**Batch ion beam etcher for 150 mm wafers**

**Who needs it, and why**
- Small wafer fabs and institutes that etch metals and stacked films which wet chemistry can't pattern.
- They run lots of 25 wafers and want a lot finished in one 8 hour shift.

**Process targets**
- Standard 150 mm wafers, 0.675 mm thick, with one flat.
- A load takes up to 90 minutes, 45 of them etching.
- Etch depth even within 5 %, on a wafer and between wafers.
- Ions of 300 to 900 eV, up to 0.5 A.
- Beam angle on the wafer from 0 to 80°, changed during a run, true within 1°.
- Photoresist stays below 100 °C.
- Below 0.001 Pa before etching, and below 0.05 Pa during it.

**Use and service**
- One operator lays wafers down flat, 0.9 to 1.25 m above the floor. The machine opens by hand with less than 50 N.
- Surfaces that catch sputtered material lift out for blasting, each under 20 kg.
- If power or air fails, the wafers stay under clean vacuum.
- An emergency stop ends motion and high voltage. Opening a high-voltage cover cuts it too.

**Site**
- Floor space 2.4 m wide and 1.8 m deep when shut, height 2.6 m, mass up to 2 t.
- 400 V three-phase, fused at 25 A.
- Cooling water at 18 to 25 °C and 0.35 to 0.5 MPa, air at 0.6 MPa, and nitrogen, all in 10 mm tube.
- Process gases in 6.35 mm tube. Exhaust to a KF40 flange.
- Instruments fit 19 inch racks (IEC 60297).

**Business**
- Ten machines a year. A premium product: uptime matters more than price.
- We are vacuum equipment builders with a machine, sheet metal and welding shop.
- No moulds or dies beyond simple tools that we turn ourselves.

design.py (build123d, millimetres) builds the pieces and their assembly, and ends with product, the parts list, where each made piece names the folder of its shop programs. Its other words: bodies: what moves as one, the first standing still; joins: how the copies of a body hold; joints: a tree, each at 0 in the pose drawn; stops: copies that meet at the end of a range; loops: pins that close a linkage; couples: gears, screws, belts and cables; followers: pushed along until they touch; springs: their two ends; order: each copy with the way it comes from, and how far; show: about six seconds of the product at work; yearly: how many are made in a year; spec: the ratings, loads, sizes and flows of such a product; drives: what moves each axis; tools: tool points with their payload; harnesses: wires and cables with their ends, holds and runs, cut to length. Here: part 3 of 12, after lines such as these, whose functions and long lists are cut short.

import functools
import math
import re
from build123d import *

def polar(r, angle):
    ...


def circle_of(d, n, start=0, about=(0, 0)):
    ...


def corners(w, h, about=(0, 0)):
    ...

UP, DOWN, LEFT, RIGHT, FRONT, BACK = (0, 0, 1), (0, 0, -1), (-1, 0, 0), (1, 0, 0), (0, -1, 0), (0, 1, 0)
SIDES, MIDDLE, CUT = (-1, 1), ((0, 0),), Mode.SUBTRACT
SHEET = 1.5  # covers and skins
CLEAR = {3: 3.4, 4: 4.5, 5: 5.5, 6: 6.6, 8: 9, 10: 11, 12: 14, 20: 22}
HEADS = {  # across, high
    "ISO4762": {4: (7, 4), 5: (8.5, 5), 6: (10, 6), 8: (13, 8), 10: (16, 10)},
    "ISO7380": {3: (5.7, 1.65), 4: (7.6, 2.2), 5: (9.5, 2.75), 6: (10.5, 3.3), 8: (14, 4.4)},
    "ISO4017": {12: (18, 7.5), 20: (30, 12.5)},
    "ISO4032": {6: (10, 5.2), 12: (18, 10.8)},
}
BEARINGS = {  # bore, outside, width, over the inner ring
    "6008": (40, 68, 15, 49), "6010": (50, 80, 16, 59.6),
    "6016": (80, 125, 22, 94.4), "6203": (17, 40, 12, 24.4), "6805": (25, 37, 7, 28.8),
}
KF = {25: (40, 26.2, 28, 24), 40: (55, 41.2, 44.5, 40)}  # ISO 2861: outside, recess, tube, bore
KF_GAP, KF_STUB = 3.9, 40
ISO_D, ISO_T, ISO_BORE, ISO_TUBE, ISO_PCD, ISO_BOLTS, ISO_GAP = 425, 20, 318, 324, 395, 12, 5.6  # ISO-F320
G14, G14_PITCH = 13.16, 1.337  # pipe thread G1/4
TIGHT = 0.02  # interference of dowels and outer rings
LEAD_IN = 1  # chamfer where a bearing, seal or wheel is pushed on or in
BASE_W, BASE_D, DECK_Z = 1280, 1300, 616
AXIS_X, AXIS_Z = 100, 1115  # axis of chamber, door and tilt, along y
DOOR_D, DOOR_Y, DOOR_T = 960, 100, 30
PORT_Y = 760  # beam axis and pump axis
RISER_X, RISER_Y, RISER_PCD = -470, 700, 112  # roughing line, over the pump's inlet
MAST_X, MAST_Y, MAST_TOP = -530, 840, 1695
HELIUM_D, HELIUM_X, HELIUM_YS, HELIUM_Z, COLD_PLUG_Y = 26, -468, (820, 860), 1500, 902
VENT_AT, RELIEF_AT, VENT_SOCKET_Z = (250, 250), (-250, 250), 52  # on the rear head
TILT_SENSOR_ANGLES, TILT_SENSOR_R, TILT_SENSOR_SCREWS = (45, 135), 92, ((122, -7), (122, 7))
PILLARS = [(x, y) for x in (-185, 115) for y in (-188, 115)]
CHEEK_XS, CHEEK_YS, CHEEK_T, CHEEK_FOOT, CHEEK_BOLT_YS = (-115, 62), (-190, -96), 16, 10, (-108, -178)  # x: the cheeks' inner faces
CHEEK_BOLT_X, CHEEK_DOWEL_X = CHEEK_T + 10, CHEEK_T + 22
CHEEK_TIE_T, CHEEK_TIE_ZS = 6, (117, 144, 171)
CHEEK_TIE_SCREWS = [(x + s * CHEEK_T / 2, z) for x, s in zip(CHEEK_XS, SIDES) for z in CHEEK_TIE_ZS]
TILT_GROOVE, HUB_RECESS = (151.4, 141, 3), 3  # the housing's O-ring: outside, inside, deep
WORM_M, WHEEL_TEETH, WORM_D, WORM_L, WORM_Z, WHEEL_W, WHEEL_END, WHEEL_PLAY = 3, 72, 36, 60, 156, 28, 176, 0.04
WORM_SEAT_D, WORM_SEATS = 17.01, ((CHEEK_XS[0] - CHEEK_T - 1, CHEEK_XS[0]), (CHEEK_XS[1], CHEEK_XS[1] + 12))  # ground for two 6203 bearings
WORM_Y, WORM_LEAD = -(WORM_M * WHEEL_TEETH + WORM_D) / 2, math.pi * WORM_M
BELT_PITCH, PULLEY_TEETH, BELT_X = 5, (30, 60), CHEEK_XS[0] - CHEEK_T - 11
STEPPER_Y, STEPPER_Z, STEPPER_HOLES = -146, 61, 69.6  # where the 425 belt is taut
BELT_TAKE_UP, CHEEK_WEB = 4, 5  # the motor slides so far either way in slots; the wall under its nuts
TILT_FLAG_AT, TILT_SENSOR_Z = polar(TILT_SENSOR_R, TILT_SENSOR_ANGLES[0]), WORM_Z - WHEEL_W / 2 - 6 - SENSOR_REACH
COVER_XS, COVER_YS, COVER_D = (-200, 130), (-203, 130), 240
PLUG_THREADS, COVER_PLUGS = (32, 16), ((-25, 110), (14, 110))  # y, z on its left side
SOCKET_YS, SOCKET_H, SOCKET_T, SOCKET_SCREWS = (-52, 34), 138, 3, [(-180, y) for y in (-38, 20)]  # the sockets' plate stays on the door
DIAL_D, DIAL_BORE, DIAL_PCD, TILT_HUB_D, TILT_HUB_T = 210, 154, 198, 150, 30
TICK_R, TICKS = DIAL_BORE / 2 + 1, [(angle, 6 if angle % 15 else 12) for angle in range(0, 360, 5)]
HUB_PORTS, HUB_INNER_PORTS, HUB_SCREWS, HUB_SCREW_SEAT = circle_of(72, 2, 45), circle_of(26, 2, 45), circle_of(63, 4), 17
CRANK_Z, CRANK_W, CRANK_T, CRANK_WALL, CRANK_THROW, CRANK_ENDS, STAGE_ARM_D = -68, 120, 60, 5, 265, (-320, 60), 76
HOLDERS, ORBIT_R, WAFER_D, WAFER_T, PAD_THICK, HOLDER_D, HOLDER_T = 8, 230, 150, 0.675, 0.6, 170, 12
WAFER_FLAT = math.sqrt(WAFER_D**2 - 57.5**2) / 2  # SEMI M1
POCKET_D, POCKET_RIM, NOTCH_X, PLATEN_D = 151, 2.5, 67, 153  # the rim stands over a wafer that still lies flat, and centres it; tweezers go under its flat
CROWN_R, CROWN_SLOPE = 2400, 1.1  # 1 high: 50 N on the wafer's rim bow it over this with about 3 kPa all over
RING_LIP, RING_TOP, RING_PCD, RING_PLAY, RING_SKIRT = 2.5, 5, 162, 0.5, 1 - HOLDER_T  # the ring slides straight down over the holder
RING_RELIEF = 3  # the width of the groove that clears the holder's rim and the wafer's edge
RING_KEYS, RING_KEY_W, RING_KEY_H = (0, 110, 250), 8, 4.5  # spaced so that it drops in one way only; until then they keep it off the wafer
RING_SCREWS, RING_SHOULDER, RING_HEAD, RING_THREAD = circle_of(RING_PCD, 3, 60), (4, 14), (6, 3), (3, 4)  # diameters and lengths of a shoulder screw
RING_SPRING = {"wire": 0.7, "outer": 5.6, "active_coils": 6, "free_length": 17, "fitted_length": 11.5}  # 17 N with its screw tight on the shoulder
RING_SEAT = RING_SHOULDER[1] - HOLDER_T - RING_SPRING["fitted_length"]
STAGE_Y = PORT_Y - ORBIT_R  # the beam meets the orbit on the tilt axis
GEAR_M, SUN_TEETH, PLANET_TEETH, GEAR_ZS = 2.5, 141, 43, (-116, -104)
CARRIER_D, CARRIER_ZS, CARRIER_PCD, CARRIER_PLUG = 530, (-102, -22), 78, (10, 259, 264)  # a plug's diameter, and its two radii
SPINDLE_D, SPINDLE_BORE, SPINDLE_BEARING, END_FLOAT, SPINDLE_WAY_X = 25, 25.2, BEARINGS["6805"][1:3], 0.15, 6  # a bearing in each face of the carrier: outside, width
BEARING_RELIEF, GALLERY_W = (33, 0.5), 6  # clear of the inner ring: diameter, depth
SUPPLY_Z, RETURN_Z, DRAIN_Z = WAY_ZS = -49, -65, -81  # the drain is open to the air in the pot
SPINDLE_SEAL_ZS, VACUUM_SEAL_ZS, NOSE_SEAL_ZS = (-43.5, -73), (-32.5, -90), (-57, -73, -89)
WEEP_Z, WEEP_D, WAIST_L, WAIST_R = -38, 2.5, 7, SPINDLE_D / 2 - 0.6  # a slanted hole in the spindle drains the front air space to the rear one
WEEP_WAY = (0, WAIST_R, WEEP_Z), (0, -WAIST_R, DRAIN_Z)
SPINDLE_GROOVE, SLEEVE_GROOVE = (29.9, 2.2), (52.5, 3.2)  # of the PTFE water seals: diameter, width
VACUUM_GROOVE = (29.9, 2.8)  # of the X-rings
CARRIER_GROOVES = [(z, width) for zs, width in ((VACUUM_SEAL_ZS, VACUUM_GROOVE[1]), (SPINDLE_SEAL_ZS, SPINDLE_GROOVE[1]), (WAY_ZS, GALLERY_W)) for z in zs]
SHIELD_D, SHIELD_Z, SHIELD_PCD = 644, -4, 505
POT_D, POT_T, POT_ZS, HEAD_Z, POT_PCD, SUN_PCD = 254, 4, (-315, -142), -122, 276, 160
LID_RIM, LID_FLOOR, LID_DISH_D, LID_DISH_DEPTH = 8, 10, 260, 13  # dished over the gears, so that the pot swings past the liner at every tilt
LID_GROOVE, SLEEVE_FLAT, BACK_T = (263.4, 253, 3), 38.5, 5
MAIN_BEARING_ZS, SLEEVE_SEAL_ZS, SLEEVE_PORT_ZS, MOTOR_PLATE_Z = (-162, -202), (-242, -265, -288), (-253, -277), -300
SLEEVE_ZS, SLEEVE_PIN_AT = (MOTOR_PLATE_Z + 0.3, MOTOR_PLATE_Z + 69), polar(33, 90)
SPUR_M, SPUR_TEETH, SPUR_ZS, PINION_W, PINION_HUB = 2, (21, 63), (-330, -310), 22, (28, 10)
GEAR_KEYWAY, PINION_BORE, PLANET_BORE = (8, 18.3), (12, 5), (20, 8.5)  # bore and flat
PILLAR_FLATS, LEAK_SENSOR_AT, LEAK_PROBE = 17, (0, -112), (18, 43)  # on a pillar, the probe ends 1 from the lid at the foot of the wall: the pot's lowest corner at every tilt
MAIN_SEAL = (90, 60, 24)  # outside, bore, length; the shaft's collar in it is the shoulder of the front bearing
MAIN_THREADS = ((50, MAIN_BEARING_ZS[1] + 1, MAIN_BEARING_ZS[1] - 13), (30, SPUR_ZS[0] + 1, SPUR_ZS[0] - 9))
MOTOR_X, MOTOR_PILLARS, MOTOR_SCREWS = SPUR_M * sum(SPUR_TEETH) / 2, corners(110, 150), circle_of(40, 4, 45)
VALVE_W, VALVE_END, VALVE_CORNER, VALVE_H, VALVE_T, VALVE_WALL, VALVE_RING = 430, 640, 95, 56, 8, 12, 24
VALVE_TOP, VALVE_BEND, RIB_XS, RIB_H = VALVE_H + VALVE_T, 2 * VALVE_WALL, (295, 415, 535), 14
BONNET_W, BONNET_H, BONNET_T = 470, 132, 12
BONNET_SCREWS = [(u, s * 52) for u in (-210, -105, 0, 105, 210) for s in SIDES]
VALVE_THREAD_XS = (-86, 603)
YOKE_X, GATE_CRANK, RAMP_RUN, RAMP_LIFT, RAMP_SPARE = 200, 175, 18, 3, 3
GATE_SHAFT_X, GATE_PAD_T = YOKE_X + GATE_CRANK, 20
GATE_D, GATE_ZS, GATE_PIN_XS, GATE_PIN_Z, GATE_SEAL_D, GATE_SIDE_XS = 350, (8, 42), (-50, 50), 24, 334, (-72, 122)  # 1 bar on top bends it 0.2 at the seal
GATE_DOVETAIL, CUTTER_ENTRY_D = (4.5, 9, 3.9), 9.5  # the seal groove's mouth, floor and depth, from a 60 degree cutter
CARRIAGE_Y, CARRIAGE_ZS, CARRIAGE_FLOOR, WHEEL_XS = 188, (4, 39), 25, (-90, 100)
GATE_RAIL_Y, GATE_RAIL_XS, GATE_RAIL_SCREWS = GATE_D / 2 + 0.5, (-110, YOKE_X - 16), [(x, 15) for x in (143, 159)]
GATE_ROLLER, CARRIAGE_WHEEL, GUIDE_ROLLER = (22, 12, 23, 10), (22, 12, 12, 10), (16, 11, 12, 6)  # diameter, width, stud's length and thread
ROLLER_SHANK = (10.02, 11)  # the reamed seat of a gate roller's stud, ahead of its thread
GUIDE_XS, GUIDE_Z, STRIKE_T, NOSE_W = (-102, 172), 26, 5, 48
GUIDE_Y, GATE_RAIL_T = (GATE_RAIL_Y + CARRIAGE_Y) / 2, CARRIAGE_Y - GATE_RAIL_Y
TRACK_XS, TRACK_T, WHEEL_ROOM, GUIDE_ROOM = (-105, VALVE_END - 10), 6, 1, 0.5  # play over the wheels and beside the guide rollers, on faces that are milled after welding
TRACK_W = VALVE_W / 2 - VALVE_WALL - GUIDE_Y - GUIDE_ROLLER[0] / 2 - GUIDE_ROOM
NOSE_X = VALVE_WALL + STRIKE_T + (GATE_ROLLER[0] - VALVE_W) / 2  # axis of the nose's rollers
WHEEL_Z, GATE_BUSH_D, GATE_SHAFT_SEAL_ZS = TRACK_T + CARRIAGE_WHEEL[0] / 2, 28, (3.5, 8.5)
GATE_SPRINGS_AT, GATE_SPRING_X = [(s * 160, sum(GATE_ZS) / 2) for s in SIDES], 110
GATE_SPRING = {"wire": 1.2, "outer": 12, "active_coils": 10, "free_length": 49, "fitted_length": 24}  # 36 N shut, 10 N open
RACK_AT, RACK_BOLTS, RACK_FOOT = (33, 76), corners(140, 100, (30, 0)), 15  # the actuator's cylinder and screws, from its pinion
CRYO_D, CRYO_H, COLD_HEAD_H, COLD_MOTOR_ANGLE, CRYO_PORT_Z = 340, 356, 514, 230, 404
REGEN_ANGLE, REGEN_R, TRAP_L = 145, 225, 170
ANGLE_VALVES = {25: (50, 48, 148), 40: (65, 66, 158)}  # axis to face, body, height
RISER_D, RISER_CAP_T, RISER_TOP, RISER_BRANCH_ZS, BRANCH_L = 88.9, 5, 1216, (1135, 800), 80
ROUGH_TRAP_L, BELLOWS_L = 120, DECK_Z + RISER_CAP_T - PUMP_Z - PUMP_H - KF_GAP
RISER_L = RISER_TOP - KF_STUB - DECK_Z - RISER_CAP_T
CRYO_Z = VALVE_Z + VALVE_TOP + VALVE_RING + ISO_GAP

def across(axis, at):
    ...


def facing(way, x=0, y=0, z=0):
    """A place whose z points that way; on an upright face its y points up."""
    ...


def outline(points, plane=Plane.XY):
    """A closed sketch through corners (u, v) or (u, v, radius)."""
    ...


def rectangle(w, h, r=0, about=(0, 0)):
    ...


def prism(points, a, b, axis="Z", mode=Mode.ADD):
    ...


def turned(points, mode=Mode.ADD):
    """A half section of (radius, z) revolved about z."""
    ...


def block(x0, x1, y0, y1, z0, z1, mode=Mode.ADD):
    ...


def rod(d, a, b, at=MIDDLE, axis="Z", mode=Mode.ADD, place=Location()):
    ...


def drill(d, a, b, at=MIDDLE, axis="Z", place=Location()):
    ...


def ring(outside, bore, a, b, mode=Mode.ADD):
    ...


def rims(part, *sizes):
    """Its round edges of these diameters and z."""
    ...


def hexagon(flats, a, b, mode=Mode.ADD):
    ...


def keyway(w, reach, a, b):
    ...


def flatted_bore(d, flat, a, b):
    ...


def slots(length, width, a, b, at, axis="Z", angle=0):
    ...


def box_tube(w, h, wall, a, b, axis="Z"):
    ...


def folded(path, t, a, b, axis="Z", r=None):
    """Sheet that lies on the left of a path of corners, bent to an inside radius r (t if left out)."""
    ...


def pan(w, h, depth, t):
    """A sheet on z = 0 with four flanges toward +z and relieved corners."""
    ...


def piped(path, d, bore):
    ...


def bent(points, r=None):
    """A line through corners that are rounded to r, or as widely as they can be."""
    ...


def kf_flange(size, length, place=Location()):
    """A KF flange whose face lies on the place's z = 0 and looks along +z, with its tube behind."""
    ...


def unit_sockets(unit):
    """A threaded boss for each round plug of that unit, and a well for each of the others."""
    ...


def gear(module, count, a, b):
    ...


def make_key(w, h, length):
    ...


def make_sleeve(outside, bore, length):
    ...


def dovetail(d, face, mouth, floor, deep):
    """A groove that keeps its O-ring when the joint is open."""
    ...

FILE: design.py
def make_worm():
    with BuildPart() as part:
        left, right, tip, root = *CHEEK_XS, WORM_D / 2 + WORM_M, WORM_D / 2 - 1.25 * WORM_M
        rod(2 * tip, -WORM_L / 2, WORM_L / 2)
        rod(24, left, right)
        for seat in WORM_SEATS:
            rod(WORM_SEAT_D, *seat)
        rod(15, BELT_X - 18, left)
        fillet(rims(part, *((24, s * WORM_L / 2) for s in SIDES)), 2)
        chamfer(rims(part, (15, BELT_X - 18), (WORM_SEAT_D, WORM_SEATS[1][1])), LEAD_IN)
        half = lambda r: WORM_LEAD / 4 + (r - WORM_D / 2) * math.tan(math.radians(20))
        gap = outline([(root, -half(root)), (tip + 0.5, -half(tip + 0.5)), (tip + 0.5, half(tip + 0.5)), (root, half(root))], Plane.XZ)
        turn = sweep(gap, Edge.make_helix(WORM_LEAD, WORM_LEAD, WORM_D / 2), is_frenet=True, mode=Mode.PRIVATE)
        for k in range(-4, 4):
            add(Pos(0, 0, k * WORM_LEAD) * turn, mode=CUT)
        add(Pos(4.5, 0, BELT_X - 4) * make_key(5, 5, 20), mode=CUT)
    return part.part


def cheek(side):
    with BuildPart() as part:  # x = 0 is its inner face
        (low, high), top = CHEEK_YS, WORM_Z + 30
        prism([(low, 0), (high, 0), (high, top, 20), (low, top)], 0, side * CHEEK_T, "X")
        block(0, side * (CHEEK_T + 30), low, high, 0, CHEEK_FOOT)
        drill(40, 0, side * 12, [(WORM_Y, WORM_Z)], "X")
        drill(32, 0, side * CHEEK_T, [(WORM_Y, WORM_Z)], "X")
        drill(CLEAR[8], 0, CHEEK_FOOT, [(side * CHEEK_BOLT_X, y) for y in CHEEK_BOLT_YS])
        drill(8, 0, CHEEK_FOOT, [(side * CHEEK_DOWEL_X, CHEEK_BOLT_YS[0])])
        drill(6, low, low + 16, [(side * CHEEK_T / 2, z) for z in CHEEK_TIE_ZS], "Y")
    return part.part


def make_motor_cheek():
    with BuildPart() as part:  # NEMA 34; the motor is pulled toward the door to tension the belt, and its nuts can't turn in their slots
        screws, nut = corners(STEPPER_HOLES, STEPPER_HOLES, (STEPPER_Y, STEPPER_Z)), HEADS["ISO4032"][6][0] + 0.4
        add(cheek(-1))
        slots(73.5 + 2 * BELT_TAKE_UP, 73.5, -CHEEK_T, 0, [(STEPPER_Y, STEPPER_Z)], "X", 90)
        slots(CLEAR[6] + 2 * BELT_TAKE_UP, CLEAR[6], -CHEEK_T, 0, screws, "X", 90)
        slots(nut + 2 + 2 * BELT_TAKE_UP, nut, -CHEEK_T, -CHEEK_WEB, screws, "X", 90)
    return part.part


def make_end_cheek():
    return cheek(1)


def make_cheek_tie():
    with BuildPart() as part:  # joins the cheeks against the worm's thrust
        block(CHEEK_XS[0] - CHEEK_T, CHEEK_XS[1] + CHEEK_T, CHEEK_TIE_ZS[0] - 12, CHEEK_TIE_ZS[-1] + 12, 0, CHEEK_TIE_T)
        drill(CLEAR[6], 0, CHEEK_TIE_T, CHEEK_TIE_SCREWS)
    return part.part


def make_tilt_motor_case():
    with BuildPart() as part:
        block(-43, 43, -43, 43, -118, 0)
        chamfer(part.edges().filter_by(Axis.Z), 6)
        rod(73, 0, 2)
        drill(6.5, -9, 0, corners(STEPPER_HOLES, STEPPER_HOLES))
        for u, v in corners(76, 76):
            prism(rectangle(20, 20, 6, (u, v)), -118, -9, mode=CUT)
        drill(14.1, -30, 2)
    return part.part


def make_tilt_motor_shaft():
    with BuildPart() as part:
        rod(14, -29.95, 37)
        add(Pos(4, 0, 24) * make_key(5, 5, 24))
    return part.part


def pulley_radius(count):
    return count * BELT_PITCH / (2 * math.pi) - 0.57


def make_pulley(count, bore, hub):
    with BuildPart() as part:  # z = 0 in the belt's middle
        r = pulley_radius(count)
        rod(2 * r, -8.5, 8.5)
        drill(3.1, -8.5, 8.5, circle_of(2 * r - 1.2, count))
        for s in SIDES:
            rod(2 * r + 4.5, s * 8.5, s * 10)
        rod(hub, 10, 18)
        drill(bore, -10, 18)
        drill(5, -hub / 2, 0, [(0, 14)], "X")
        block(0, bore / 2 + 2.3, -2.5, 2.5, -10, 18, CUT)
    return part.part


def make_tilt_belt():
    with BuildPart() as part:
        a, b = Vector(STEPPER_Y, STEPPER_Z), Vector(WORM_Y, WORM_Z)
        along = (b - a).normalized()
        for grow, mode in ((1.75, Mode.ADD), (0, CUT)):
            small, large = (pulley_radius(n) + grow for n in PULLEY_TEETH)
            out = [along.rotate(Axis.Z, s * math.degrees(math.acos((small - large) / (b - a).length))) for s in SIDES]
            with BuildSketch():
                with BuildLine():
                    ThreePointArc(a + out[0] * small, a - along * small, a + out[1] * small)
                    ThreePointArc(b + out[0] * large, b + along * large, b + out[1] * large)
                    for n in out:
                        Line(a + n * small, b + n * large)
                make_face()
            extrude(amount=7.5, both=True, mode=mode)
    return part.part


def make_tilt_sensor_bracket():
    with BuildPart() as part:
        folded([(TILT_SENSOR_R - 12, TILT_SENSOR_Z - 2), (108, TILT_SENSOR_Z - 2), (108, 0), (131, 0)], 2, -14, 14, "Y")
        drill(12.3, TILT_SENSOR_Z - 2, TILT_SENSOR_Z, [(TILT_SENSOR_R, 0)])
        drill(CLEAR[4], 0, 2, TILT_SENSOR_SCREWS)
    return part.part


def make_drive_cover():
    with BuildPart() as part:
        (left, right), (low, top) = COVER_XS, COVER_YS
        folded([(right, 1), (right, COVER_D), (left, COVER_D), (left, 1)], SHEET, low, top, "Y")
        drill(DIAL_BORE, COVER_D - SHEET, COVER_D)
        drill(3, COVER_D - SHEET, COVER_D, circle_of(DIAL_PCD, 4, 45))
        drill(CLEAR[6], COVER_D - SHEET, COVER_D, PILLARS)
        block(left, left + SHEET, SOCKET_YS[0] - 0.5, SOCKET_YS[1] + 0.5, 0, SOCKET_H + 0.5, CUT)  # it lifts off past the sockets
    return part.part


def make_socket_plate():
    with BuildPart() as part:
        left = COVER_XS[0]
        folded([(left, SOCKET_H), (left, 0), (left + 32, 0)], SOCKET_T, *SOCKET_YS, "Y")
        drill(CLEAR[6], 0, SOCKET_T, SOCKET_SCREWS)
        for d, at in zip(PLUG_THREADS, COVER_PLUGS):
            drill(d + 0.3, left, left + SOCKET_T, [at], "X")
    return part.part


def make_cover_end():
    with BuildPart() as part:
        left, right = COVER_XS[0] + SHEET, COVER_XS[1] - SHEET
        prism([(left, 1), (right, 1), (right, COVER_D - SHEET, SHEET), (left, COVER_D - SHEET, SHEET)], 0, SHEET, "Y")
    return part.part


def make_plug(d, length):
    with BuildPart() as part:
        turned([(0, -14), (d / 2, -14), (d / 2, 0), (d / 2 + 4, 0), (d / 2 + 4, 0.5 * length), (d / 2 + 1, 0.5 * length), (d / 2 + 1, 0.9 * length), (0.3 * d, length), (0, length)])
    return part.part


def make_tilt_dial():
    with BuildPart() as part:
        ring(DIAL_D, DIAL_BORE, 0, 2)
        drill(CLEAR[3], 0, 2, circle_of(DIAL_PCD, 4, 45))
        with BuildSketch(across("Z", 2)):
            for angle, length in TICKS:
                with Locations(Rot(0, 0, angle) * Pos(TICK_R + length / 2, 0)):
                    Rectangle(length, 0.6)
        extrude(amount=-0.3, mode=CUT)
    return part.part


def make_tilt_hub():
    with BuildPart() as part:
        rod(TILT_HUB_D, 0, TILT_HUB_T)
        chamfer(part.edges().sort_by(Axis.Z)[-1], 1.5)
        drill(76.05, 0, HUB_RECESS)
        drill(CLEAR[5], 0, TILT_HUB_T, HUB_SCREWS)
        drill(10.5, HUB_SCREW_SEAT, TILT_HUB_T, HUB_SCREWS)
        drill(G14, 11, TILT_HUB_T, HUB_PORTS)
        drill(G14, 0, 19, HUB_INNER_PORTS)
        for angle in (45, 225):  # cross drillings, plugged at the rim
            drill(8.5, 13, TILT_HUB_D / 2, [(0, 15)], "X", Rot(0, 0, angle))
            drill(10, TILT_HUB_D / 2 - 14, TILT_HUB_D / 2, [(0, 15)], "X", Rot(0, 0, angle))
        slots(26, 4, TILT_HUB_T - 1, TILT_HUB_T, [(0, TILT_HUB_D / 2 - 16)], angle=90)  # index mark
    return part.part


def make_stage_crank():
    with BuildPart() as part:
        box_tube(CRANK_W, CRANK_T, CRANK_WALL, *CRANK_ENDS, "X")
        drill(90.1, -CRANK_T, CRANK_T)
        drill(STAGE_ARM_D + 0.1, -CRANK_T, 0, [(-CRANK_THROW, 0)])
    return part.part


def make_crank_cap():
    with BuildPart() as part:
        prism(rectangle(CRANK_W, CRANK_T, 7.5), 0, 5)
    return part.part


def make_stage_arm():
    with BuildPart() as part:  # z = 0 on the pot's axis
        end = STAGE_Y - DOOR_Y + CRANK_Z + CRANK_T / 2 - CRANK_WALL
        ring(STAGE_ARM_D, STAGE_ARM_D - 10, 115, end)
        drill(44, 0, STAGE_ARM_D, [(0, end - 25)], "X")
    return part.part


# ---- Planetary stage
def make_pot_wall():
    with BuildPart() as part:
        ring(POT_D, POT_D - 2 * POT_T, *POT_ZS)
        drill(STAGE_ARM_D + 0.1, -POT_D, 0, [(0, -CRANK_THROW)], "X")
    return part.part


def make_pot_head():
    with BuildPart() as part:
        a, end = MAIN_BEARING_ZS
        b, seat = end + BEARINGS["6010"][2], (BEARINGS["6010"][1] - TIGHT) / 2
        turned([(seat, HEAD_Z), (POT_D / 2, HEAD_Z), (POT_D / 2, POT_ZS[1]), (50, POT_ZS[1], 3), (50, end), (seat, end), (seat, b), (36, b), (36, a), (seat, a)])
        drill(MAIN_SEAL[0] - TIGHT, HEAD_Z - MAIN_SEAL[2], HEAD_Z)
        chamfer(rims(part, (MAIN_SEAL[0] - TIGHT, HEAD_Z), (2 * seat, HEAD_Z - MAIN_SEAL[2]), (2 * seat, end), (100, end)), LEAD_IN)
        drill(6, HEAD_Z - 14, HEAD_Z, circle_of(SUN_PCD, 6, 30))
        drill(6, POT_ZS[1], POT_ZS[1] + 13, [*MOTOR_PILLARS, LEAK_SENSOR_AT])
    return part.part


def make_pot_flange():
    with BuildPart() as part:
        ring(POT_PCD + 18, POT_D - 2 * POT_T, -16, 0)
        ring(*LID_GROOVE[:2], -16, LID_GROOVE[2] - 16, CUT)
        drill(6, -16, 0, circle_of(POT_PCD, 8, 22.5))
    return part.part


def make_pot_lid():
    with BuildPart() as part:
        bottom = -LID_DISH_DEPTH - LID_FLOOR
        rod(POT_PCD + 18, -LID_RIM, 0)
        rod(LID_DISH_D, bottom, -LID_RIM)
        chamfer(rims(part, (LID_DISH_D, bottom)), 3)
        drill(POT_D - 2 * POT_T, -LID_DISH_DEPTH, 0)
        drill(CLEAR[6], -LID_RIM, 0, circle_of(POT_PCD, 8, 22.5))
    return part.part


def make_sun_gear():
    with BuildPart() as part:
        gear(GEAR_M, SUN_TEETH, *GEAR_ZS)
        rod(200, HEAD_Z, GEAR_ZS[0])
        drill(104, *GEAR_ZS)
        drill(MAIN_SEAL[1] + 7, HEAD_Z, GEAR_ZS[0])
        drill(CLEAR[6], HEAD_Z, GEAR_ZS[1], circle_of(SUN_PCD, 6, 30))
        drill(SUN_PCD + 16, GEAR_ZS[1] - 7, GEAR_ZS[1])
    return part.part


def make_main_shaft():
    with BuildPart() as part:
        back, shoulder, nut, nose, tail = CARRIER_ZS[0], MAIN_BEARING_ZS[0] + BEARINGS["6010"][2], MAIN_THREADS[0][2], SUPPLY_Z - 3, MAIN_THREADS[1][2]
        collar = MAIN_SEAL[1] / 2
        turned([(0, nose), (24, nose), (24.98, nose - 1.5), (24.98, back), (50, back), (50, back - 12), (collar, back - 12), (collar, shoulder + 3), (collar - LEAD_IN, shoulder), (25, shoulder), (25, nut + 1),
                (24, nut), (24, SLEEVE_ZS[1]), (22.5, SLEEVE_ZS[1]), (22.5, SPUR_ZS[1] + 3), (21, SPUR_ZS[1]), (15, SPUR_ZS[1]), (15, tail), (0, tail)])
        chamfer(rims(part, (30, tail)), LEAD_IN)
        for z in (RETURN_Z, DRAIN_Z):  # galleries
            ring(50, 42, z - 4, z + 4, CUT)
        for z in NOSE_SEAL_ZS:
            ring(50, 45.3, z - 2, z + 2, CUT)
        for s, z in zip(SIDES, SLEEVE_PORT_ZS):  # supply, return
            drill(8.5, z - 4, nose, [(s * 9, 0)])
            drill(7, s * 9, s * 25, [(0, z)], "X")
            turned([(22.5, z - 6), (21.5, z - 4), (21.5, z + 4), (22.5, z + 6)], CUT)  # the seals pass clear of the hole's edge
        drill(7, 9, 25, [(0, RETURN_Z)], "X")
        drill(4, tail, DRAIN_Z + 3, [(0, 8)])
        drill(3.5, 8, 25, [(0, DRAIN_Z)], "Y")
        drill(10, nose - 11, nose, [(9, 0)])
        drill(8, back - 12, back, circle_of(CARRIER_PCD, 4, 180 / HOLDERS))
        add(Pos(11, 0, sum(SPUR_ZS) / 2) * make_key(8, 7, 16), mode=CUT)
    return part.part


def make_main_spacer():
    return make_sleeve(57, 50.1, MAIN_BEARING_ZS[0] - MAIN_BEARING_ZS[1] - BEARINGS["6010"][2])


def make_water_sleeve():
    with BuildPart() as part:  # two-passage rotary union; it floats on the shaft by its greased end lands, and a screw's head, free in the motor plate, keeps it from turning
        ring(80, 45.06, *SLEEVE_ZS)
        for z in SLEEVE_SEAL_ZS:
            drill(SLEEVE_GROOVE[0], z - SLEEVE_GROOVE[1] / 2, z + SLEEVE_GROOVE[1] / 2)
        for z in SLEEVE_PORT_ZS:
            drill(52, z - 5, z + 5)
            drill(8, -40, 0, [(0, z)], "X")
            drill(G14, -40, -28, [(0, z)], "X")
        block(-40, -SLEEVE_FLAT, -20, 20, *SLEEVE_ZS, CUT)  # seat of the fittings
        drill(6, SLEEVE_ZS[0], SLEEVE_ZS[0] + 16, [SLEEVE_PIN_AT])
    return part.part


def make_water_seal(shaft, groove, width):
    with BuildPart() as part:  # as it lies in the groove, pressing on both
        ring(groove + 0.2, shaft - 0.2, 0.05 - width / 2, width / 2 - 0.05)
    return part.part


def make_leak_sensor():
    with BuildPart() as part:
        d, length = LEAK_PROBE
        rod(6, -10, 0)
        rod(d, 0, length - 8)
        rod(2, length - 8, length, [(s * 3, 6.5) for s in SIDES])  # electrodes
    return part.part


def make_motor_plate():
    with BuildPart() as part:
        prism([(-66, -86, 10), (62, -86, 10), (114, -26, 10), (114, 26, 10), (62, 86, 10), (-66, 86, 10)], -6, 0)
        drill(47, -6, 0)
        drill(32.1, -6, 0, [(MOTOR_X, 0)])
        drill(CLEAR[5], -6, 0, MOTOR_SCREWS, place=Pos(MOTOR_X, 0))
        drill(CLEAR[6], -6, 0, MOTOR_PILLARS)
        drill(11, -6, 0, [SLEEVE_PIN_AT])
    return part.part


def make_rotation_motor_case():
    with BuildPart() as part:
        turned([(0, -149.5), (20, -149.5), (20, -78.5), (26, -78.5), (26, 0), (16, 0), (16, 4), (6.05, 4), (6.05, -20), (0, -20)])
        drill(5, -10, 0, MOTOR_SCREWS)
    return part.part


def make_rotation_motor_shaft():
    with BuildPart() as part:
        rod(PINION_BORE[0] - 0.02, -19.95, 42)
        block(PINION_BORE[1] - 0.02, 6, -6, 6, 7, 42, CUT)
    return part.part


def make_drive_pinion():
    with BuildPart() as part:
        hub, length = PINION_HUB
        gear(SPUR_M, SPUR_TEETH[0], 0, PINION_W)
        rod(hub, PINION_W, PINION_W + length)
        flatted_bore(*PINION_BORE, 0, PINION_W + length)  # it slides on; the flat drives it
        drill(5, 0, hub / 2, [(0, PINION_W + length / 2)], "X")
    return part.part


def make_drive_gear():
    with BuildPart() as part:
        gear(SPUR_M, SPUR_TEETH[1], *SPUR_ZS)
        drill(30, *SPUR_ZS)
        keyway(*GEAR_KEYWAY, *SPUR_ZS)
    return part.part


def make_carrier():
    with BuildPart() as part:
        (back, front), (seat, width) = CARRIER_ZS, SPINDLE_BEARING
        spindles = circle_of(2 * ORBIT_R, HOLDERS)
        rod(CARRIER_D, back, front)
        drill(50, back, SUPPLY_Z + 5)
        drill(100, back, front, circle_of(370, HOLDERS, 180 / HOLDERS))  # to save weight
        drill(SPINDLE_BORE, back, front, spindles)  # its close land parts supply from return
        for face, s in ((back, 1), (front, -1)):
            drill(seat - TIGHT, face, face + s * width, spindles)
            drill(BEARING_RELIEF[0], face, face + s * (width + BEARING_RELIEF[1]), spindles)
        for z, wide in CARRIER_GROOVES:
            drill(SPINDLE_GROOVE[0], z - wide / 2, z + wide / 2, spindles)
        chamfer(rims(part, (seat - TIGHT, back), (seat - TIGHT, front)), LEAD_IN / 2)
        chamfer(rims(part, (50, back)), LEAD_IN)
        for z in (RETURN_Z, DRAIN_Z):  # the nose's seals pass clear of the holes' edges
            turned([(25, z - 5.5), (25.8, z - 3.5), (25.8, z + 3.5), (25, z + 5.5)], CUT)
        for k in range(HOLDERS):  # gun-drilled supply, return and drain; a welded plug shuts the outer end of each
            turn = Rot(0, 0, 360 * k / HOLDERS)
            drill(6, 20, CARRIER_D / 2, [(0, z) for z in WAY_ZS], "X", turn)
            drill(*CARRIER_PLUG[:2], CARRIER_D / 2, [(0, z) for z in WAY_ZS], "X", turn)
        drill(CLEAR[8], back, front, circle_of(CARRIER_PCD, 4, 180 / HOLDERS))
        drill(5, front - 12, front, circle_of(SHIELD_PCD, HOLDERS, 180 / HOLDERS))
    return part.part


def make_carrier_plug():
    with BuildPart() as part:
        rod(*CARRIER_PLUG)
    return part.part


def make_planet_spindle():
    with BuildPart() as part:  # the nut clamps the gear on the shoulder, clear of the bearings
        shoulder, front = CARRIER_ZS[0] - END_FLOAT, CARRIER_ZS[1]
        neck, end = GEAR_ZS[0] + 0.5, GEAR_ZS[0] - 10
        r, seat, flat = SPINDLE_D / 2, PLANET_BORE[0] / 2 - 0.02, PLANET_BORE[1] - 0.02  # the gear slides on
        turned([(0, -HOLDER_T), (12, -HOLDER_T), (12, -HOLDER_T - BACK_T), (14, -HOLDER_T - BACK_T), (14, front), (r, front), (r, shoulder + 2), (r - 0.6, shoulder), (seat, shoulder),
                (seat, neck), (8, neck), (8, end + 1), (7, end), (0, end)])
        ring(16, 13.7, neck - 2.5, neck, CUT)  # thread relief
        block(flat, 10, -10, 10, GEAR_ZS[0], shoulder, CUT)  # flat for the gear
        for z in (WEEP_Z, *WAY_ZS):  # the seals pass clear of the holes' edges
            turned([(r, z - WAIST_L / 2), (WAIST_R, z - 2.3), (WAIST_R, z + 2.3), (r, z + WAIST_L / 2)], CUT)
        for s, z in zip(SIDES, (SUPPLY_Z, RETURN_Z)):
            drill(5, z - 3, -HOLDER_T, [(s * SPINDLE_WAY_X, 0)])
            drill(4.5, s * SPINDLE_WAY_X, s * r, [(0, z)], "X")
        mouth, outlet = map(Vector, WEEP_WAY)
        drill(WEEP_D, -5, (outlet - mouth).length + 5, place=Location(Plane(mouth, z_dir=outlet - mouth)))
    return part.part


def make_vacuum_seal():
    with BuildPart() as part:  # as it lies in the groove: two lips on the shaft and two on the floor
        inner, outer, w = SPINDLE_D / 2 - 0.1, VACUUM_GROOVE[0] / 2 + 0.1, VACUUM_GROOVE[1] / 2 - 0.05
        middle = (inner + outer) / 2
        half = [(inner, 0.4), (inner, w), (middle - 0.4, w), (middle, w - 0.4), (middle + 0.4, w), (outer, w), (outer, 0.4)]
        turned([(inner + 0.4, 0), *half, (outer - 0.4, 0), *((r, -z) for r, z in half[::-1])])
    return part.part


def make_holder_back():
    with BuildPart() as part:  # its rim takes the ring's screws and keys
        ring(HOLDER_D, 24.1, 0, BACK_T)
        drill(RING_THREAD[0], 0, BACK_T, RING_SCREWS)
        with Locations([Rot(0, 0, angle) * Pos(HOLDER_D / 2, 0) for angle in RING_KEYS]):
            Box(HOLDER_D - PLATEN_D + 2, RING_KEY_W + RING_PLAY, 2 * BACK_T, mode=CUT)
    return part.part


def make_planet_nut():
    with BuildPart() as part:
        hexagon(24, 0, 8)
        drill(16, 0, 8)
    return part.part


def crown_z(r):
    """The height of the holder's face, outside its round top."""
    return (WAFER_D / 2 - r) * math.tan(math.radians(CROWN_SLOPE))


def crowned(d, a, b, mode=Mode.ADD):
    """A layer from a to b over the holder's face."""
    top = [polar(CROWN_R, 90 - CROWN_SLOPE * k / 2) for k in range(3)]
    lift = crown_z(top[-1][0]) - top[-1][1]
    low, high = ([*((r, z + lift + over) for r, z in top), (d / 2, crown_z(d / 2) + over)] for over in (a, b))
    with BuildSketch(Plane.XZ, mode=Mode.PRIVATE) as section:
        with BuildLine():
            for points in (low, high):
                ThreePointArc(*points[:3])
                Line(*points[2:])
            Line(low[0], high[0])
            Line(low[-1], high[-1])
        make_face()
    revolve(section.sketch, Axis.Z, mode=mode)


def make_wafer_holder():
    with BuildPart() as part:
        rod(PLATEN_D, -HOLDER_T, POCKET_RIM)
        crowned(POCKET_D, 0, 3, CUT)
        prism(rectangle(40, 12, 4, (NOTCH_X + 20, 0)), -2, POCKET_RIM, mode=CUT)
        with BuildSketch(across("Z", -HOLDER_T)):  # water runs round both ends of the rib
            Circle(64)
            SlotOverall(108, 4, rotation=90, mode=CUT)
        extrude(amount=4, mode=CUT)
    return part.part


def make_thermal_pad():
    with BuildPart() as part:  # the wafer covers all of it
        crowned(WAFER_D - 2, 0, PAD_THICK)
        block(NOTCH_X, WAFER_D, -40, 40, 0, 3, CUT)
    return part.part


def make_wafer():
    with BuildPart() as part:  # as the ring bows it over the pad
        crowned(WAFER_D, 0, WAFER_T)
        block(WAFER_FLAT, WAFER_D, -40, 40, -1, 3, CUT)
    return part.part

def make_wafer_ring():
    with BuildPart() as part:  # it bears on the wafer alone, all round and along the flat; its springs lie in the skirt, out of the beam
        lip, r, flat, bore, roof = PAD_THICK + WAFER_T, WAFER_D / 2, WAFER_FLAT - RING_LIP, (PLATEN_D + RING_PLAY) / 2, POCKET_RIM + RING_PLAY
        foot, heel = RING_SKIRT - RING_KEY_H, bore - RING_RELIEF
        turned([(r - 10, lip + crown_z(r - 10)), (heel, lip + crown_z(heel)), (heel, roof), (bore, roof), (bore, RING_SEAT), (bore + LEAD_IN, RING_SKIRT), (bore + LEAD_IN, foot),
                (HOLDER_D / 2, foot), (HOLDER_D / 2, RING_TOP), (r, RING_TOP), (r - 2, lip + 1), (r - 10, lip + 1)])
        flatted_bore(WAFER_D - 2 * RING_LIP, flat, 0, RING_TOP)
        with BuildSketch(across("Z", foot)):
            Circle(HOLDER_D)
            with Locations([Rot(0, 0, angle) * Pos(RING_PCD / 2, 0) for angle in RING_KEYS]):
                Rectangle(20, RING_KEY_W, mode=CUT)
        extrude(amount=RING_KEY_H, mode=CUT)
        drill(RING_HEAD[0] + 0.4, RING_SEAT, RING_TOP, RING_SCREWS)
        drill(RING_SHOULDER[0] + 0.4, RING_SKIRT, RING_SEAT, RING_SCREWS)
    return part.part


def make_ring_screw():
    with BuildPart() as part:  # its shoulder stands on z = 0
        (shoulder, length), (head, high) = RING_SHOULDER, RING_HEAD
        rod(RING_THREAD[0], -RING_THREAD[1], 0)
        rod(shoulder, 0, length)
        rod(head, length, length + high)
        hexagon(2, length + 1, length + high, CUT)
    return part.part


def make_coil_spring(spring):
    return make_sleeve(spring["outer"], spring["outer"] - 2 * spring["wire"], spring["fitted_length"])


def make_ring_spring():
    return make_coil_spring(RING_SPRING)


def make_planet_gear():
    with BuildPart() as part:
        gear(GEAR_M, PLANET_TEETH, *GEAR_ZS)
        rod(28, GEAR_ZS[1], CARRIER_ZS[0] - END_FLOAT)
        flatted_bore(*PLANET_BORE, GEAR_ZS[0], CARRIER_ZS[0])
    return part.part


def make_stage_shield():
    with BuildPart() as part:
        rod(SHIELD_D, 0, SHEET)
        drill(HOLDER_D + 3, 0, SHEET, circle_of(2 * ORBIT_R, HOLDERS))
        drill(CLEAR[5], 0, SHEET, circle_of(SHIELD_PCD, HOLDERS, 180 / HOLDERS))
    return part.part


# ---- Gate valve
def valve_outline(*radius):
    w = VALVE_W / 2
    return [(VALVE_END, w), (VALVE_CORNER - w, w, *radius), (-w, w - VALVE_CORNER, *radius), (-w, VALVE_CORNER - w, *radius), (VALVE_CORNER - w, -w, *radius), (VALVE_END, -w)]


def make_valve_floor():
    with BuildPart() as part:
        prism(valve_outline(VALVE_BEND + VALVE_WALL), 0, VALVE_T)
        drill(ISO_BORE, 0, VALVE_T)
    return part.part


def make_valve_roof():
    with BuildPart() as part:
        add(make_valve_floor())
        drill(GATE_BUSH_D - TIGHT, 0, VALVE_T, [(GATE_SHAFT_X, 0)])
    return part.part


def make_valve_wall():
    with BuildPart() as part:
        folded(valve_outline(), VALVE_WALL, 0, VALVE_H, r=VALVE_BEND)
        drill(10, -VALVE_W / 2, 8 - VALVE_W / 2, [(x, VALVE_H / 2) for x in VALVE_THREAD_XS], "Y")  # blind threads for the transport brackets
    return part.part


def make_valve_flange():
    with BuildPart() as part:  # ISO-F320, tapped
        ring(ISO_D, ISO_BORE, 0, VALVE_RING)
        drill(12, 0, VALVE_RING, circle_of(ISO_PCD, ISO_BOLTS, 15))
    return part.part


def make_valve_seat():
    return make_sleeve(GATE_D, ISO_BORE, VALVE_H - GATE_ZS[1])


def valve_rib(length):
    with BuildPart() as part:
        prism([(0, 0), (length, 0), (length, RIB_H, 4), (0, RIB_H, 4)], -6, 6, "X")
    return part.part


def make_valve_rib():
    return valve_rib(VALVE_W)


def make_short_rib():
    return valve_rib(VALVE_W / 2 - 65)


def make_valve_track():
    with BuildPart() as part:  # one under the wheels and one over them on each side; the guide rollers run on the upper one's edge
        prism(rectangle(TRACK_XS[1] - TRACK_XS[0], TRACK_W, 0, (0, TRACK_W / 2)), 0, TRACK_T)
    return part.part


def make_valve_beam():
    with BuildPart() as part:
        pan(80, VALVE_W, 40, 3)
    return part.part


def make_actuator_pad():
    with BuildPart() as part:
        prism(rectangle(170, 130, 8, (30, 0)), 0, GATE_PAD_T)
        drill(SPINDLE_BORE, 0, GATE_PAD_T)
        drill(GATE_BUSH_D - TIGHT, GATE_PAD_T - VALVE_T, GATE_PAD_T)
        chamfer(rims(part, (GATE_BUSH_D - TIGHT, GATE_PAD_T)), LEAD_IN / 2)
        for z in GATE_SHAFT_SEAL_ZS:
            drill(VACUUM_GROOVE[0], z - VACUUM_GROOVE[1] / 2, z + VACUUM_GROOVE[1] / 2)
        drill(8, GATE_PAD_T - 14, GATE_PAD_T, RACK_BOLTS)  # blind: the pad's underside is in the vacuum
    return part.part


def make_bonnet_flange():
    with BuildPart() as part:
        prism(rectangle(BONNET_W, BONNET_H, 6), 0, BONNET_T)
        prism(rectangle(VALVE_W - 2 * VALVE_WALL + 2, VALVE_H + 2, 3), 0, BONNET_T, mode=CUT)  # the wheels pass its corners
        drill(8, 0, BONNET_T, BONNET_SCREWS)
    return part.part


def bonnet_band(width, mode):
    with BuildSketch(mode=Mode.PRIVATE) as band:
        RectangleRounded(VALVE_W + width, 76 + width, 16 + width / 2)
        RectangleRounded(VALVE_W - width, 76 - width, 16 - width / 2, mode=CUT)
    extrude(band.sketch, 3, mode=mode)


def make_bonnet_cover():
    with BuildPart() as part:
        prism(rectangle(BONNET_W, BONNET_H, 6), 0, BONNET_T)
        bonnet_band(5.4, CUT)
        drill(CLEAR[8], 0, BONNET_T, BONNET_SCREWS)
    return part.part


def make_bonnet_seal():
    with BuildPart() as part:  # as it lies squeezed in its groove
        bonnet_band(4.2, Mode.ADD)
    return part.part


def make_gate_carriage():
    with BuildPart() as part:  # the yoke between the two rails
        side, top = GATE_RAIL_Y, CARRIAGE_ZS[1]
        seat, y = GATE_SPRING_X + GATE_SPRING["fitted_length"], GATE_SPRINGS_AT[1][0]
        half = [(YOKE_X + 30, side), (seat, side), (seat, y - 35), (YOKE_X - 23, 60, 10)]
        prism(half + [(u, -v, *r) for u, v, *r in half[::-1]], *CARRIAGE_ZS)
        prism(rectangle(CARRIAGE_WHEEL[0] + 0.1, 2 * side, 0, (YOKE_X, 0)), CARRIAGE_FLOOR, top, mode=CUT)  # the crank's roller runs here
        for s in SIDES:
            drill(20, CARRIAGE_FLOOR, top, [(GUIDE_XS[1], s * GUIDE_Y)])  # clears the guide roller
            drill(8, s * (side - 18), s * side, GATE_RAIL_SCREWS, "Y")
            drill(2, CARRIAGE_ZS[0], GATE_RAIL_SCREWS[0][1], [(x, s * (side - 16)) for x, _ in GATE_RAIL_SCREWS])  # these vent them
    return part.part


def make_gate_rail():
    with BuildPart() as part:  # its ramps run on past the shut place
        ys, slope, run = (-GATE_RAIL_T / 2, GATE_RAIL_T / 2), RAMP_LIFT / RAMP_RUN, RAMP_RUN + RAMP_SPARE
        middle, wide = RAMP_SPARE - run / 2, GATE_ROLLER[0] + 0.1
        block(*GATE_RAIL_XS, *ys, *CARRIAGE_ZS)
        slots(wide + math.hypot(run, run * slope), wide, *ys, [(x + middle, GATE_PIN_Z + middle * slope) for x in GATE_PIN_XS], "Y", math.degrees(math.atan(slope)))
        for s, x, rail_end in zip(SIDES, GUIDE_XS, GATE_RAIL_XS):
            block(x - s * 10, rail_end, *ys, GUIDE_Z, CARRIAGE_ZS[1], CUT)
        drill(GUIDE_ROLLER[3], CARRIAGE_ZS[0], GUIDE_Z, [(x, 0) for x in GUIDE_XS])
        drill(CARRIAGE_WHEEL[3], *ys, [(x, WHEEL_Z) for x in WHEEL_XS], "Y")
        drill(CLEAR[8], *ys, GATE_RAIL_SCREWS, "Y")
    return part.part


def make_strike_plate():
    with BuildPart() as part:  # the gate's nose rolls up it
        prism(rectangle(80, 30, 3), 0, STRIKE_T)
    return part.part


def make_gate():
    with BuildPart() as part:
        with BuildSketch(across("Z", GATE_ZS[0])) as plan:
            Circle(GATE_D / 2)
            add(outline(rectangle(GATE_SIDE_XS[1] - GATE_SIDE_XS[0], GATE_D, 4, (sum(GATE_SIDE_XS) / 2, 0))))
            add(outline(rectangle(NOSE_W, NOSE_W, 2, (NOSE_X - 9 + NOSE_W / 2, 0))))  # the rollers on this nose meet the strike plate, and the ramps lift the gate
            fillet([v for v in plan.vertices() if abs(math.hypot(v.X, v.Y) - GATE_D / 2) < 0.01 and 1 < abs(v.Y) < GATE_D / 2 - 1], 6.5)
        extrude(amount=GATE_ZS[1] - GATE_ZS[0])
        dovetail(GATE_SEAL_D, GATE_ZS[1], *GATE_DOVETAIL)
        drill(CUTTER_ENTRY_D, GATE_ZS[1] - GATE_DOVETAIL[2], GATE_ZS[1], [(GATE_SEAL_D / 2, 0)])
        for s in SIDES:
            for side, xs in ((GATE_D / 2, GATE_PIN_XS), (NOSE_W / 2, [NOSE_X])):
                for d, deep in ((GATE_ROLLER[3], GATE_ROLLER[2] + 5), ROLLER_SHANK):
                    drill(d, s * (side - deep), s * side, [(x, GATE_PIN_Z) for x in xs], "Y")
        drill(3, GATE_ZS[0], GATE_PIN_Z, [(NOSE_X, 0), *((x, s * (GATE_D / 2 - GATE_ROLLER[2] - 2.5)) for x in GATE_PIN_XS for s in SIDES)])  # these vent them
        drill(GATE_SPRING["outer"] + 1, GATE_SPRING_X, GATE_SIDE_XS[1], GATE_SPRINGS_AT, "X")
    return part.part


def make_gate_spring():
    return make_coil_spring(GATE_SPRING)


def make_gate_crank():
    with BuildPart() as part:
        prism([(26, -26, 20), (26, 26, 20), (-GATE_CRANK - 13, 18, 12), (-GATE_CRANK - 13, -18, 12)], 42, 54)
        prism(rectangle(19, 19, 3), 42, 54, mode=CUT)
        drill(5, 0, 26, [(0, 48)], "X")
        drill(10, 42, 54, [(-GATE_CRANK, 0)])
    return part.part


def make_gate_shaft():
    with BuildPart() as part:
        top, r = VALVE_TOP + GATE_PAD_T, SPINDLE_D / 2
        prism(rectangle(18.97, 18.97, 3), 42, 54)
        turned([(0, 54), (r - 0.3, 54), (r, 55.5), (r, top), (0, top)])
        rod(GATE_BUSH_D, top, top + 3)  # this collar lies between the upper bush and the actuator's pinion
        prism(rectangle(17, 17), top + 3, top + 13)
    return part.part


def make_gate_actuator_case():
    with BuildPart() as part:
        prism(rectangle(170, 130, 8, (30, 0)), 0, RACK_FOOT)
        prism(rectangle(90, 70, 10, (5, 0)), RACK_FOOT, 118)
        rod(92, -150, 150, [RACK_AT], "Y")
        for s in SIDES:
            rod(110, s * 150, s * 170, [RACK_AT], "Y")
            drill(88, s * 167, s * 170, [RACK_AT], "Y")
        rod(7, -173, 173, circle_of(100, 4, 45, RACK_AT), "Y")  # tie rods
        rod(16, -176, 176, [RACK_AT], "Y")  # stroke screws
        drill(36.1, 0, 60)
        drill(CLEAR[8], 0, RACK_FOOT, RACK_BOLTS)
        drill(5, -40, -28, [(-22, 76), (22, 76)], "X")
    return part.part


def make_gate_actuator_pinion():
    with BuildPart() as part:
        rod(36, 3, 59.95)
        prism(rectangle(17, 17), 3, 16, mode=CUT)
    return part.part


def make_gate_pilot_valve():
    with BuildPart() as part:
        prism(rectangle(64, 56, 3), 0, 30)
        block(-70, 0, -16, 16, 2, 28)  # its coil
        for d, floor in ((CLEAR[5], 0), (10, 16)):
            drill(d, floor, 30, [(-22, 0), (22, 0)])
    return part.part


def make_gate_switch():
    with BuildPart() as part:
        block(-3.7, 26, -10, 10, 0, 28)
        drill(7, 0, 28)
    return part.part


# ---- Cryopump and lines
def make_cryopump_vessel():
    with BuildPart() as part:  # ISO-F320
        r = CRYO_D / 2
        turned([(ISO_BORE / 2, 0), (ISO_D / 2, 0), (ISO_D / 2, ISO_T), (r, ISO_T), (r, CRYO_H, 12), (30, CRYO_H), (30, CRYO_H - 5), (r - 2.5, CRYO_H - 5, 9), (r - 2.5, ISO_T), (ISO_BORE / 2, ISO_T)])
        drill(CLEAR[12], 0, ISO_T, circle_of(ISO_PCD, ISO_BOLTS, 15))
        face = REGEN_R - ANGLE_VALVES[25][0] - KF_GAP
        piped(bent([(*polar(105, REGEN_ANGLE), CRYO_H - 2), (*polar(105, REGEN_ANGLE), CRYO_PORT_Z), (*polar(face - 19, REGEN_ANGLE), CRYO_PORT_Z)], 30), 29, 25)
        kf_flange(25, 20, Rot(0, 0, REGEN_ANGLE) * facing(RIGHT, face, 0, CRYO_PORT_Z))
        drill(KF[25][3], CRYO_H - 5, CRYO_H, [polar(105, REGEN_ANGLE)])
        rod(16, CRYO_H, CRYO_PORT_Z + 8, [(10, -90)])  # pipe of the relief valve
        rod(14, 10, 28, [(-90, CRYO_PORT_Z)], "X")
    return part.part


def make_relief_valve():
    with BuildPart() as part:
        rod(32, 28, 104, [(-90, CRYO_PORT_Z)], "X")
        fillet(part.edges().filter_by(GeomType.CIRCLE), 6)
    return part.part


def make_cold_head():
    with BuildPart() as part:
        turned([(0, 110), (16, 110), (16, 240), (30, 240), (30, CRYO_H), (62, CRYO_H), (62, CRYO_H + 12), (46, CRYO_H + 12), (46, COLD_HEAD_H - 14), (52, COLD_HEAD_H - 14), (52, COLD_HEAD_H), (0, COLD_HEAD_H)])
        rod(10, COLD_HEAD_H, COLD_HEAD_H + 6, circle_of(84, 6))
        rod(22, COLD_HEAD_H, COLD_HEAD_H + 28, [(-8, 0)])  # charging port
        rod(124, 0, 70, [(0, 434)], "X", place=Rot(0, 0, COLD_MOTOR_ANGLE))
        rod(18, -150, 0, [(y - MAST_Y + 20, CRYO_PORT_Z) for y in HELIUM_YS], "X")  # helium in and out
        unit_sockets("cryo")
        turned([(148, 24), (150, 24), (150, 320), (30, 320), (30, 317), (148, 317)])  # 80 K shield with its louvre
        block(-149, 149, -1.5, 1.5, 26, 40)
        for r in (20, 50, 80, 110):
            turned([(r, 22), (r + 1.5, 22), (r + 31.5, 50), (r + 30, 50)])
        ring(38, 32, 110, 220)  # 15 K cones
        for z in (110, 145, 180, 215):
            turned([(17, z), (60, z), (100, z + 28), (99, z + 29.2), (59.5, z + 1.5), (17, z + 1.5)])
    return part.part


def make_cold_head_motor():
    with BuildPart() as part:
        turned([(0, 0), (54, 0), (54, 60), (62, 60), (62, 70), (54, 70), (54, 140, 8), (0, 140)])
        rod(8, 70, 76, circle_of(114, 6))
        block(-8, 8, -44, 44, 140, 146)
        rod(26, -84, 0, [(0, 105)], "X")  # its socket
    return part.part


def make_angle_valve(size):
    with BuildPart() as part:
        reach, body, high = ANGLE_VALVES[size]
        prism(rectangle(body, body, 8), 24, high - 44)
        kf_flange(size, 24, facing(DOWN))
        kf_flange(size, reach - body / 2, facing(RIGHT, reach, 0, reach))
        drill(KF[size][3], 3, reach + 22)
        drill(KF[size][3] - 2, 0, reach - 3, [(0, reach)], "X")
    return part.part


def make_valve_actuator(size):
    with BuildPart() as part:
        _, body, high = ANGLE_VALVES[size]
        prism(rectangle(body, body, 8), high - 44, high)
        chamfer(part.edges().group_by(Axis.Z)[-1], 2)
        rod(10, -body / 2 - 12, 0, [(0, high - 22)], "Y")  # air fitting
    return part.part


def make_roughing_valve():
    with BuildPart() as part:
        add(make_angle_valve(40))
        add(make_valve_actuator(40))
    return part.part


def make_roughing_pilot():
    with BuildPart() as part:
        _, body, high = ANGLE_VALVES[40]
        prism(rectangle(30, 36, 3, (18, high - 22)), body / 2, body / 2 + 26, "X")
    return part.part


def make_foreline_trap():
    with BuildPart() as part:
        turned([(12, 22), (32, 22, 6), (32, 78), (37, 78), (37, 94), (32, 94), (32, TRAP_L - 22, 6), (12, TRAP_L - 22)])
        kf_flange(25, 22, facing(DOWN))
        kf_flange(25, 22, Pos(0, 0, TRAP_L))
    return part.part


def make_pirani_gauge():
    with BuildPart() as part:
        kf_flange(25, 28, facing(DOWN))
        rod(33, 28, 88)
        unit_sockets("pirani")
    return part.part


def make_ion_gauge():
    with BuildPart() as part:
        kf_flange(25, 55, facing(DOWN))
        prism(rectangle(60, 60, 5), 55, 155)
        unit_sockets("ion")
    return part.part


def make_vent_adapter():
    with BuildPart() as part:
        kf_flange(25, 20, facing(DOWN))
        prism(rectangle(32, 32, 4), 20, VENT_SOCKET_Z)
        rod(24, 16, 56, [(0, 36)], "Y")  # the regulator's spring case
        drill(2, 20, VENT_SOCKET_Z)
        ring(18, 10.1, VENT_SOCKET_Z, VENT_SOCKET_Z + 16)
    return part.part


def make_chamber_relief():
    with BuildPart() as part:
        kf_flange(25, 22, facing(DOWN))
        turned([(0, 22), (20, 22), (20, 62, 4), (0, 62)])
        for axis in "XY":  # outlets
            drill(10, -20, 20, [(0, 36)], axis)
    return part.part


def hose_faces(start, end):
    return [start.inverse() * face * facing(DOWN, 0, 0, KF_GAP) for face in (start, end)]


def hose_way(start, end, through):
    """The middle line of a vacuum hose between two faces, drawn from the first."""
    first, last = ([(face * Pos(0, 0, -z)).position for z in (25, 70)] for face in hose_faces(start, end))
    return bent([*first, *((start.inverse() * Pos(p)).position for p in through), *last[::-1]])


def make_vacuum_hose(size, start, end, through):
    with BuildPart() as part:
        piped(hose_way(start, end, through), KF[size][2] - 0.2, KF[size][2] - 1.2)
        for face in hose_faces(start, end):
            kf_flange(size, 25.5, face)
    return part.part


HELIUM_TOP = Vector(AXIS_X - 150 - HELIUM_X, PORT_Y + 20 - MAST_Y, CRYO_Z + CRYO_PORT_Z - HELIUM_Z)
HELIUM_WAY = bent([(0, 0, 39), (0, 0, 320), (180, -30, 550), HELIUM_TOP - Vector(70, 0, 0), HELIUM_TOP - Vector(33, 0, 0)])


def make_helium_hose():
    with BuildPart() as part:  # drawn from its coupling on the shelf
        piped(HELIUM_WAY, HELIUM_D, 0)
        rod(22, -40, 0)
        hexagon(30, 0, 40)
        rod(32, HELIUM_TOP.X - 34, HELIUM_TOP.X, [(HELIUM_TOP.Y, HELIUM_TOP.Z)], "X")
    return part.part


def make_riser():
    with BuildPart() as part:
        ring(RISER_D, RISER_D - 4, 0, RISER_L)
        drill(KF[25][2] + 0.1, 0, RISER_D, [(0, z - DECK_Z - RISER_CAP_T) for z in RISER_BRANCH_ZS], "Y")
    return part.part


def make_riser_cap():
    return make_sleeve(RISER_D, KF[40][2] + 0.1, RISER_CAP_T)


def make_riser_collar():
    with BuildPart() as part:
        ring(RISER_PCD + 18, KF[40][2] + 0.1, 0, RISER_CAP_T)
        drill(CLEAR[6], 0, RISER_CAP_T, circle_of(RISER_PCD, 2, 90))
    return part.part


def make_pump_bellows():
    with BuildPart() as part:
        _, _, tube, bore = KF[40]
        kf_flange(40, 22, facing(DOWN))
        ring(bore + 2, bore + 1, 22, BELLOWS_L - 22)
        for z in (BELLOWS_L / 2 + 7 * k for k in range(-6, 7)):
            ring(54, bore + 1, z - 2, z + 2)
            drill(53, z - 1.5, z + 1.5)
        ring(tube, bore, BELLOWS_L - 22, BELLOWS_L)
    return part.part
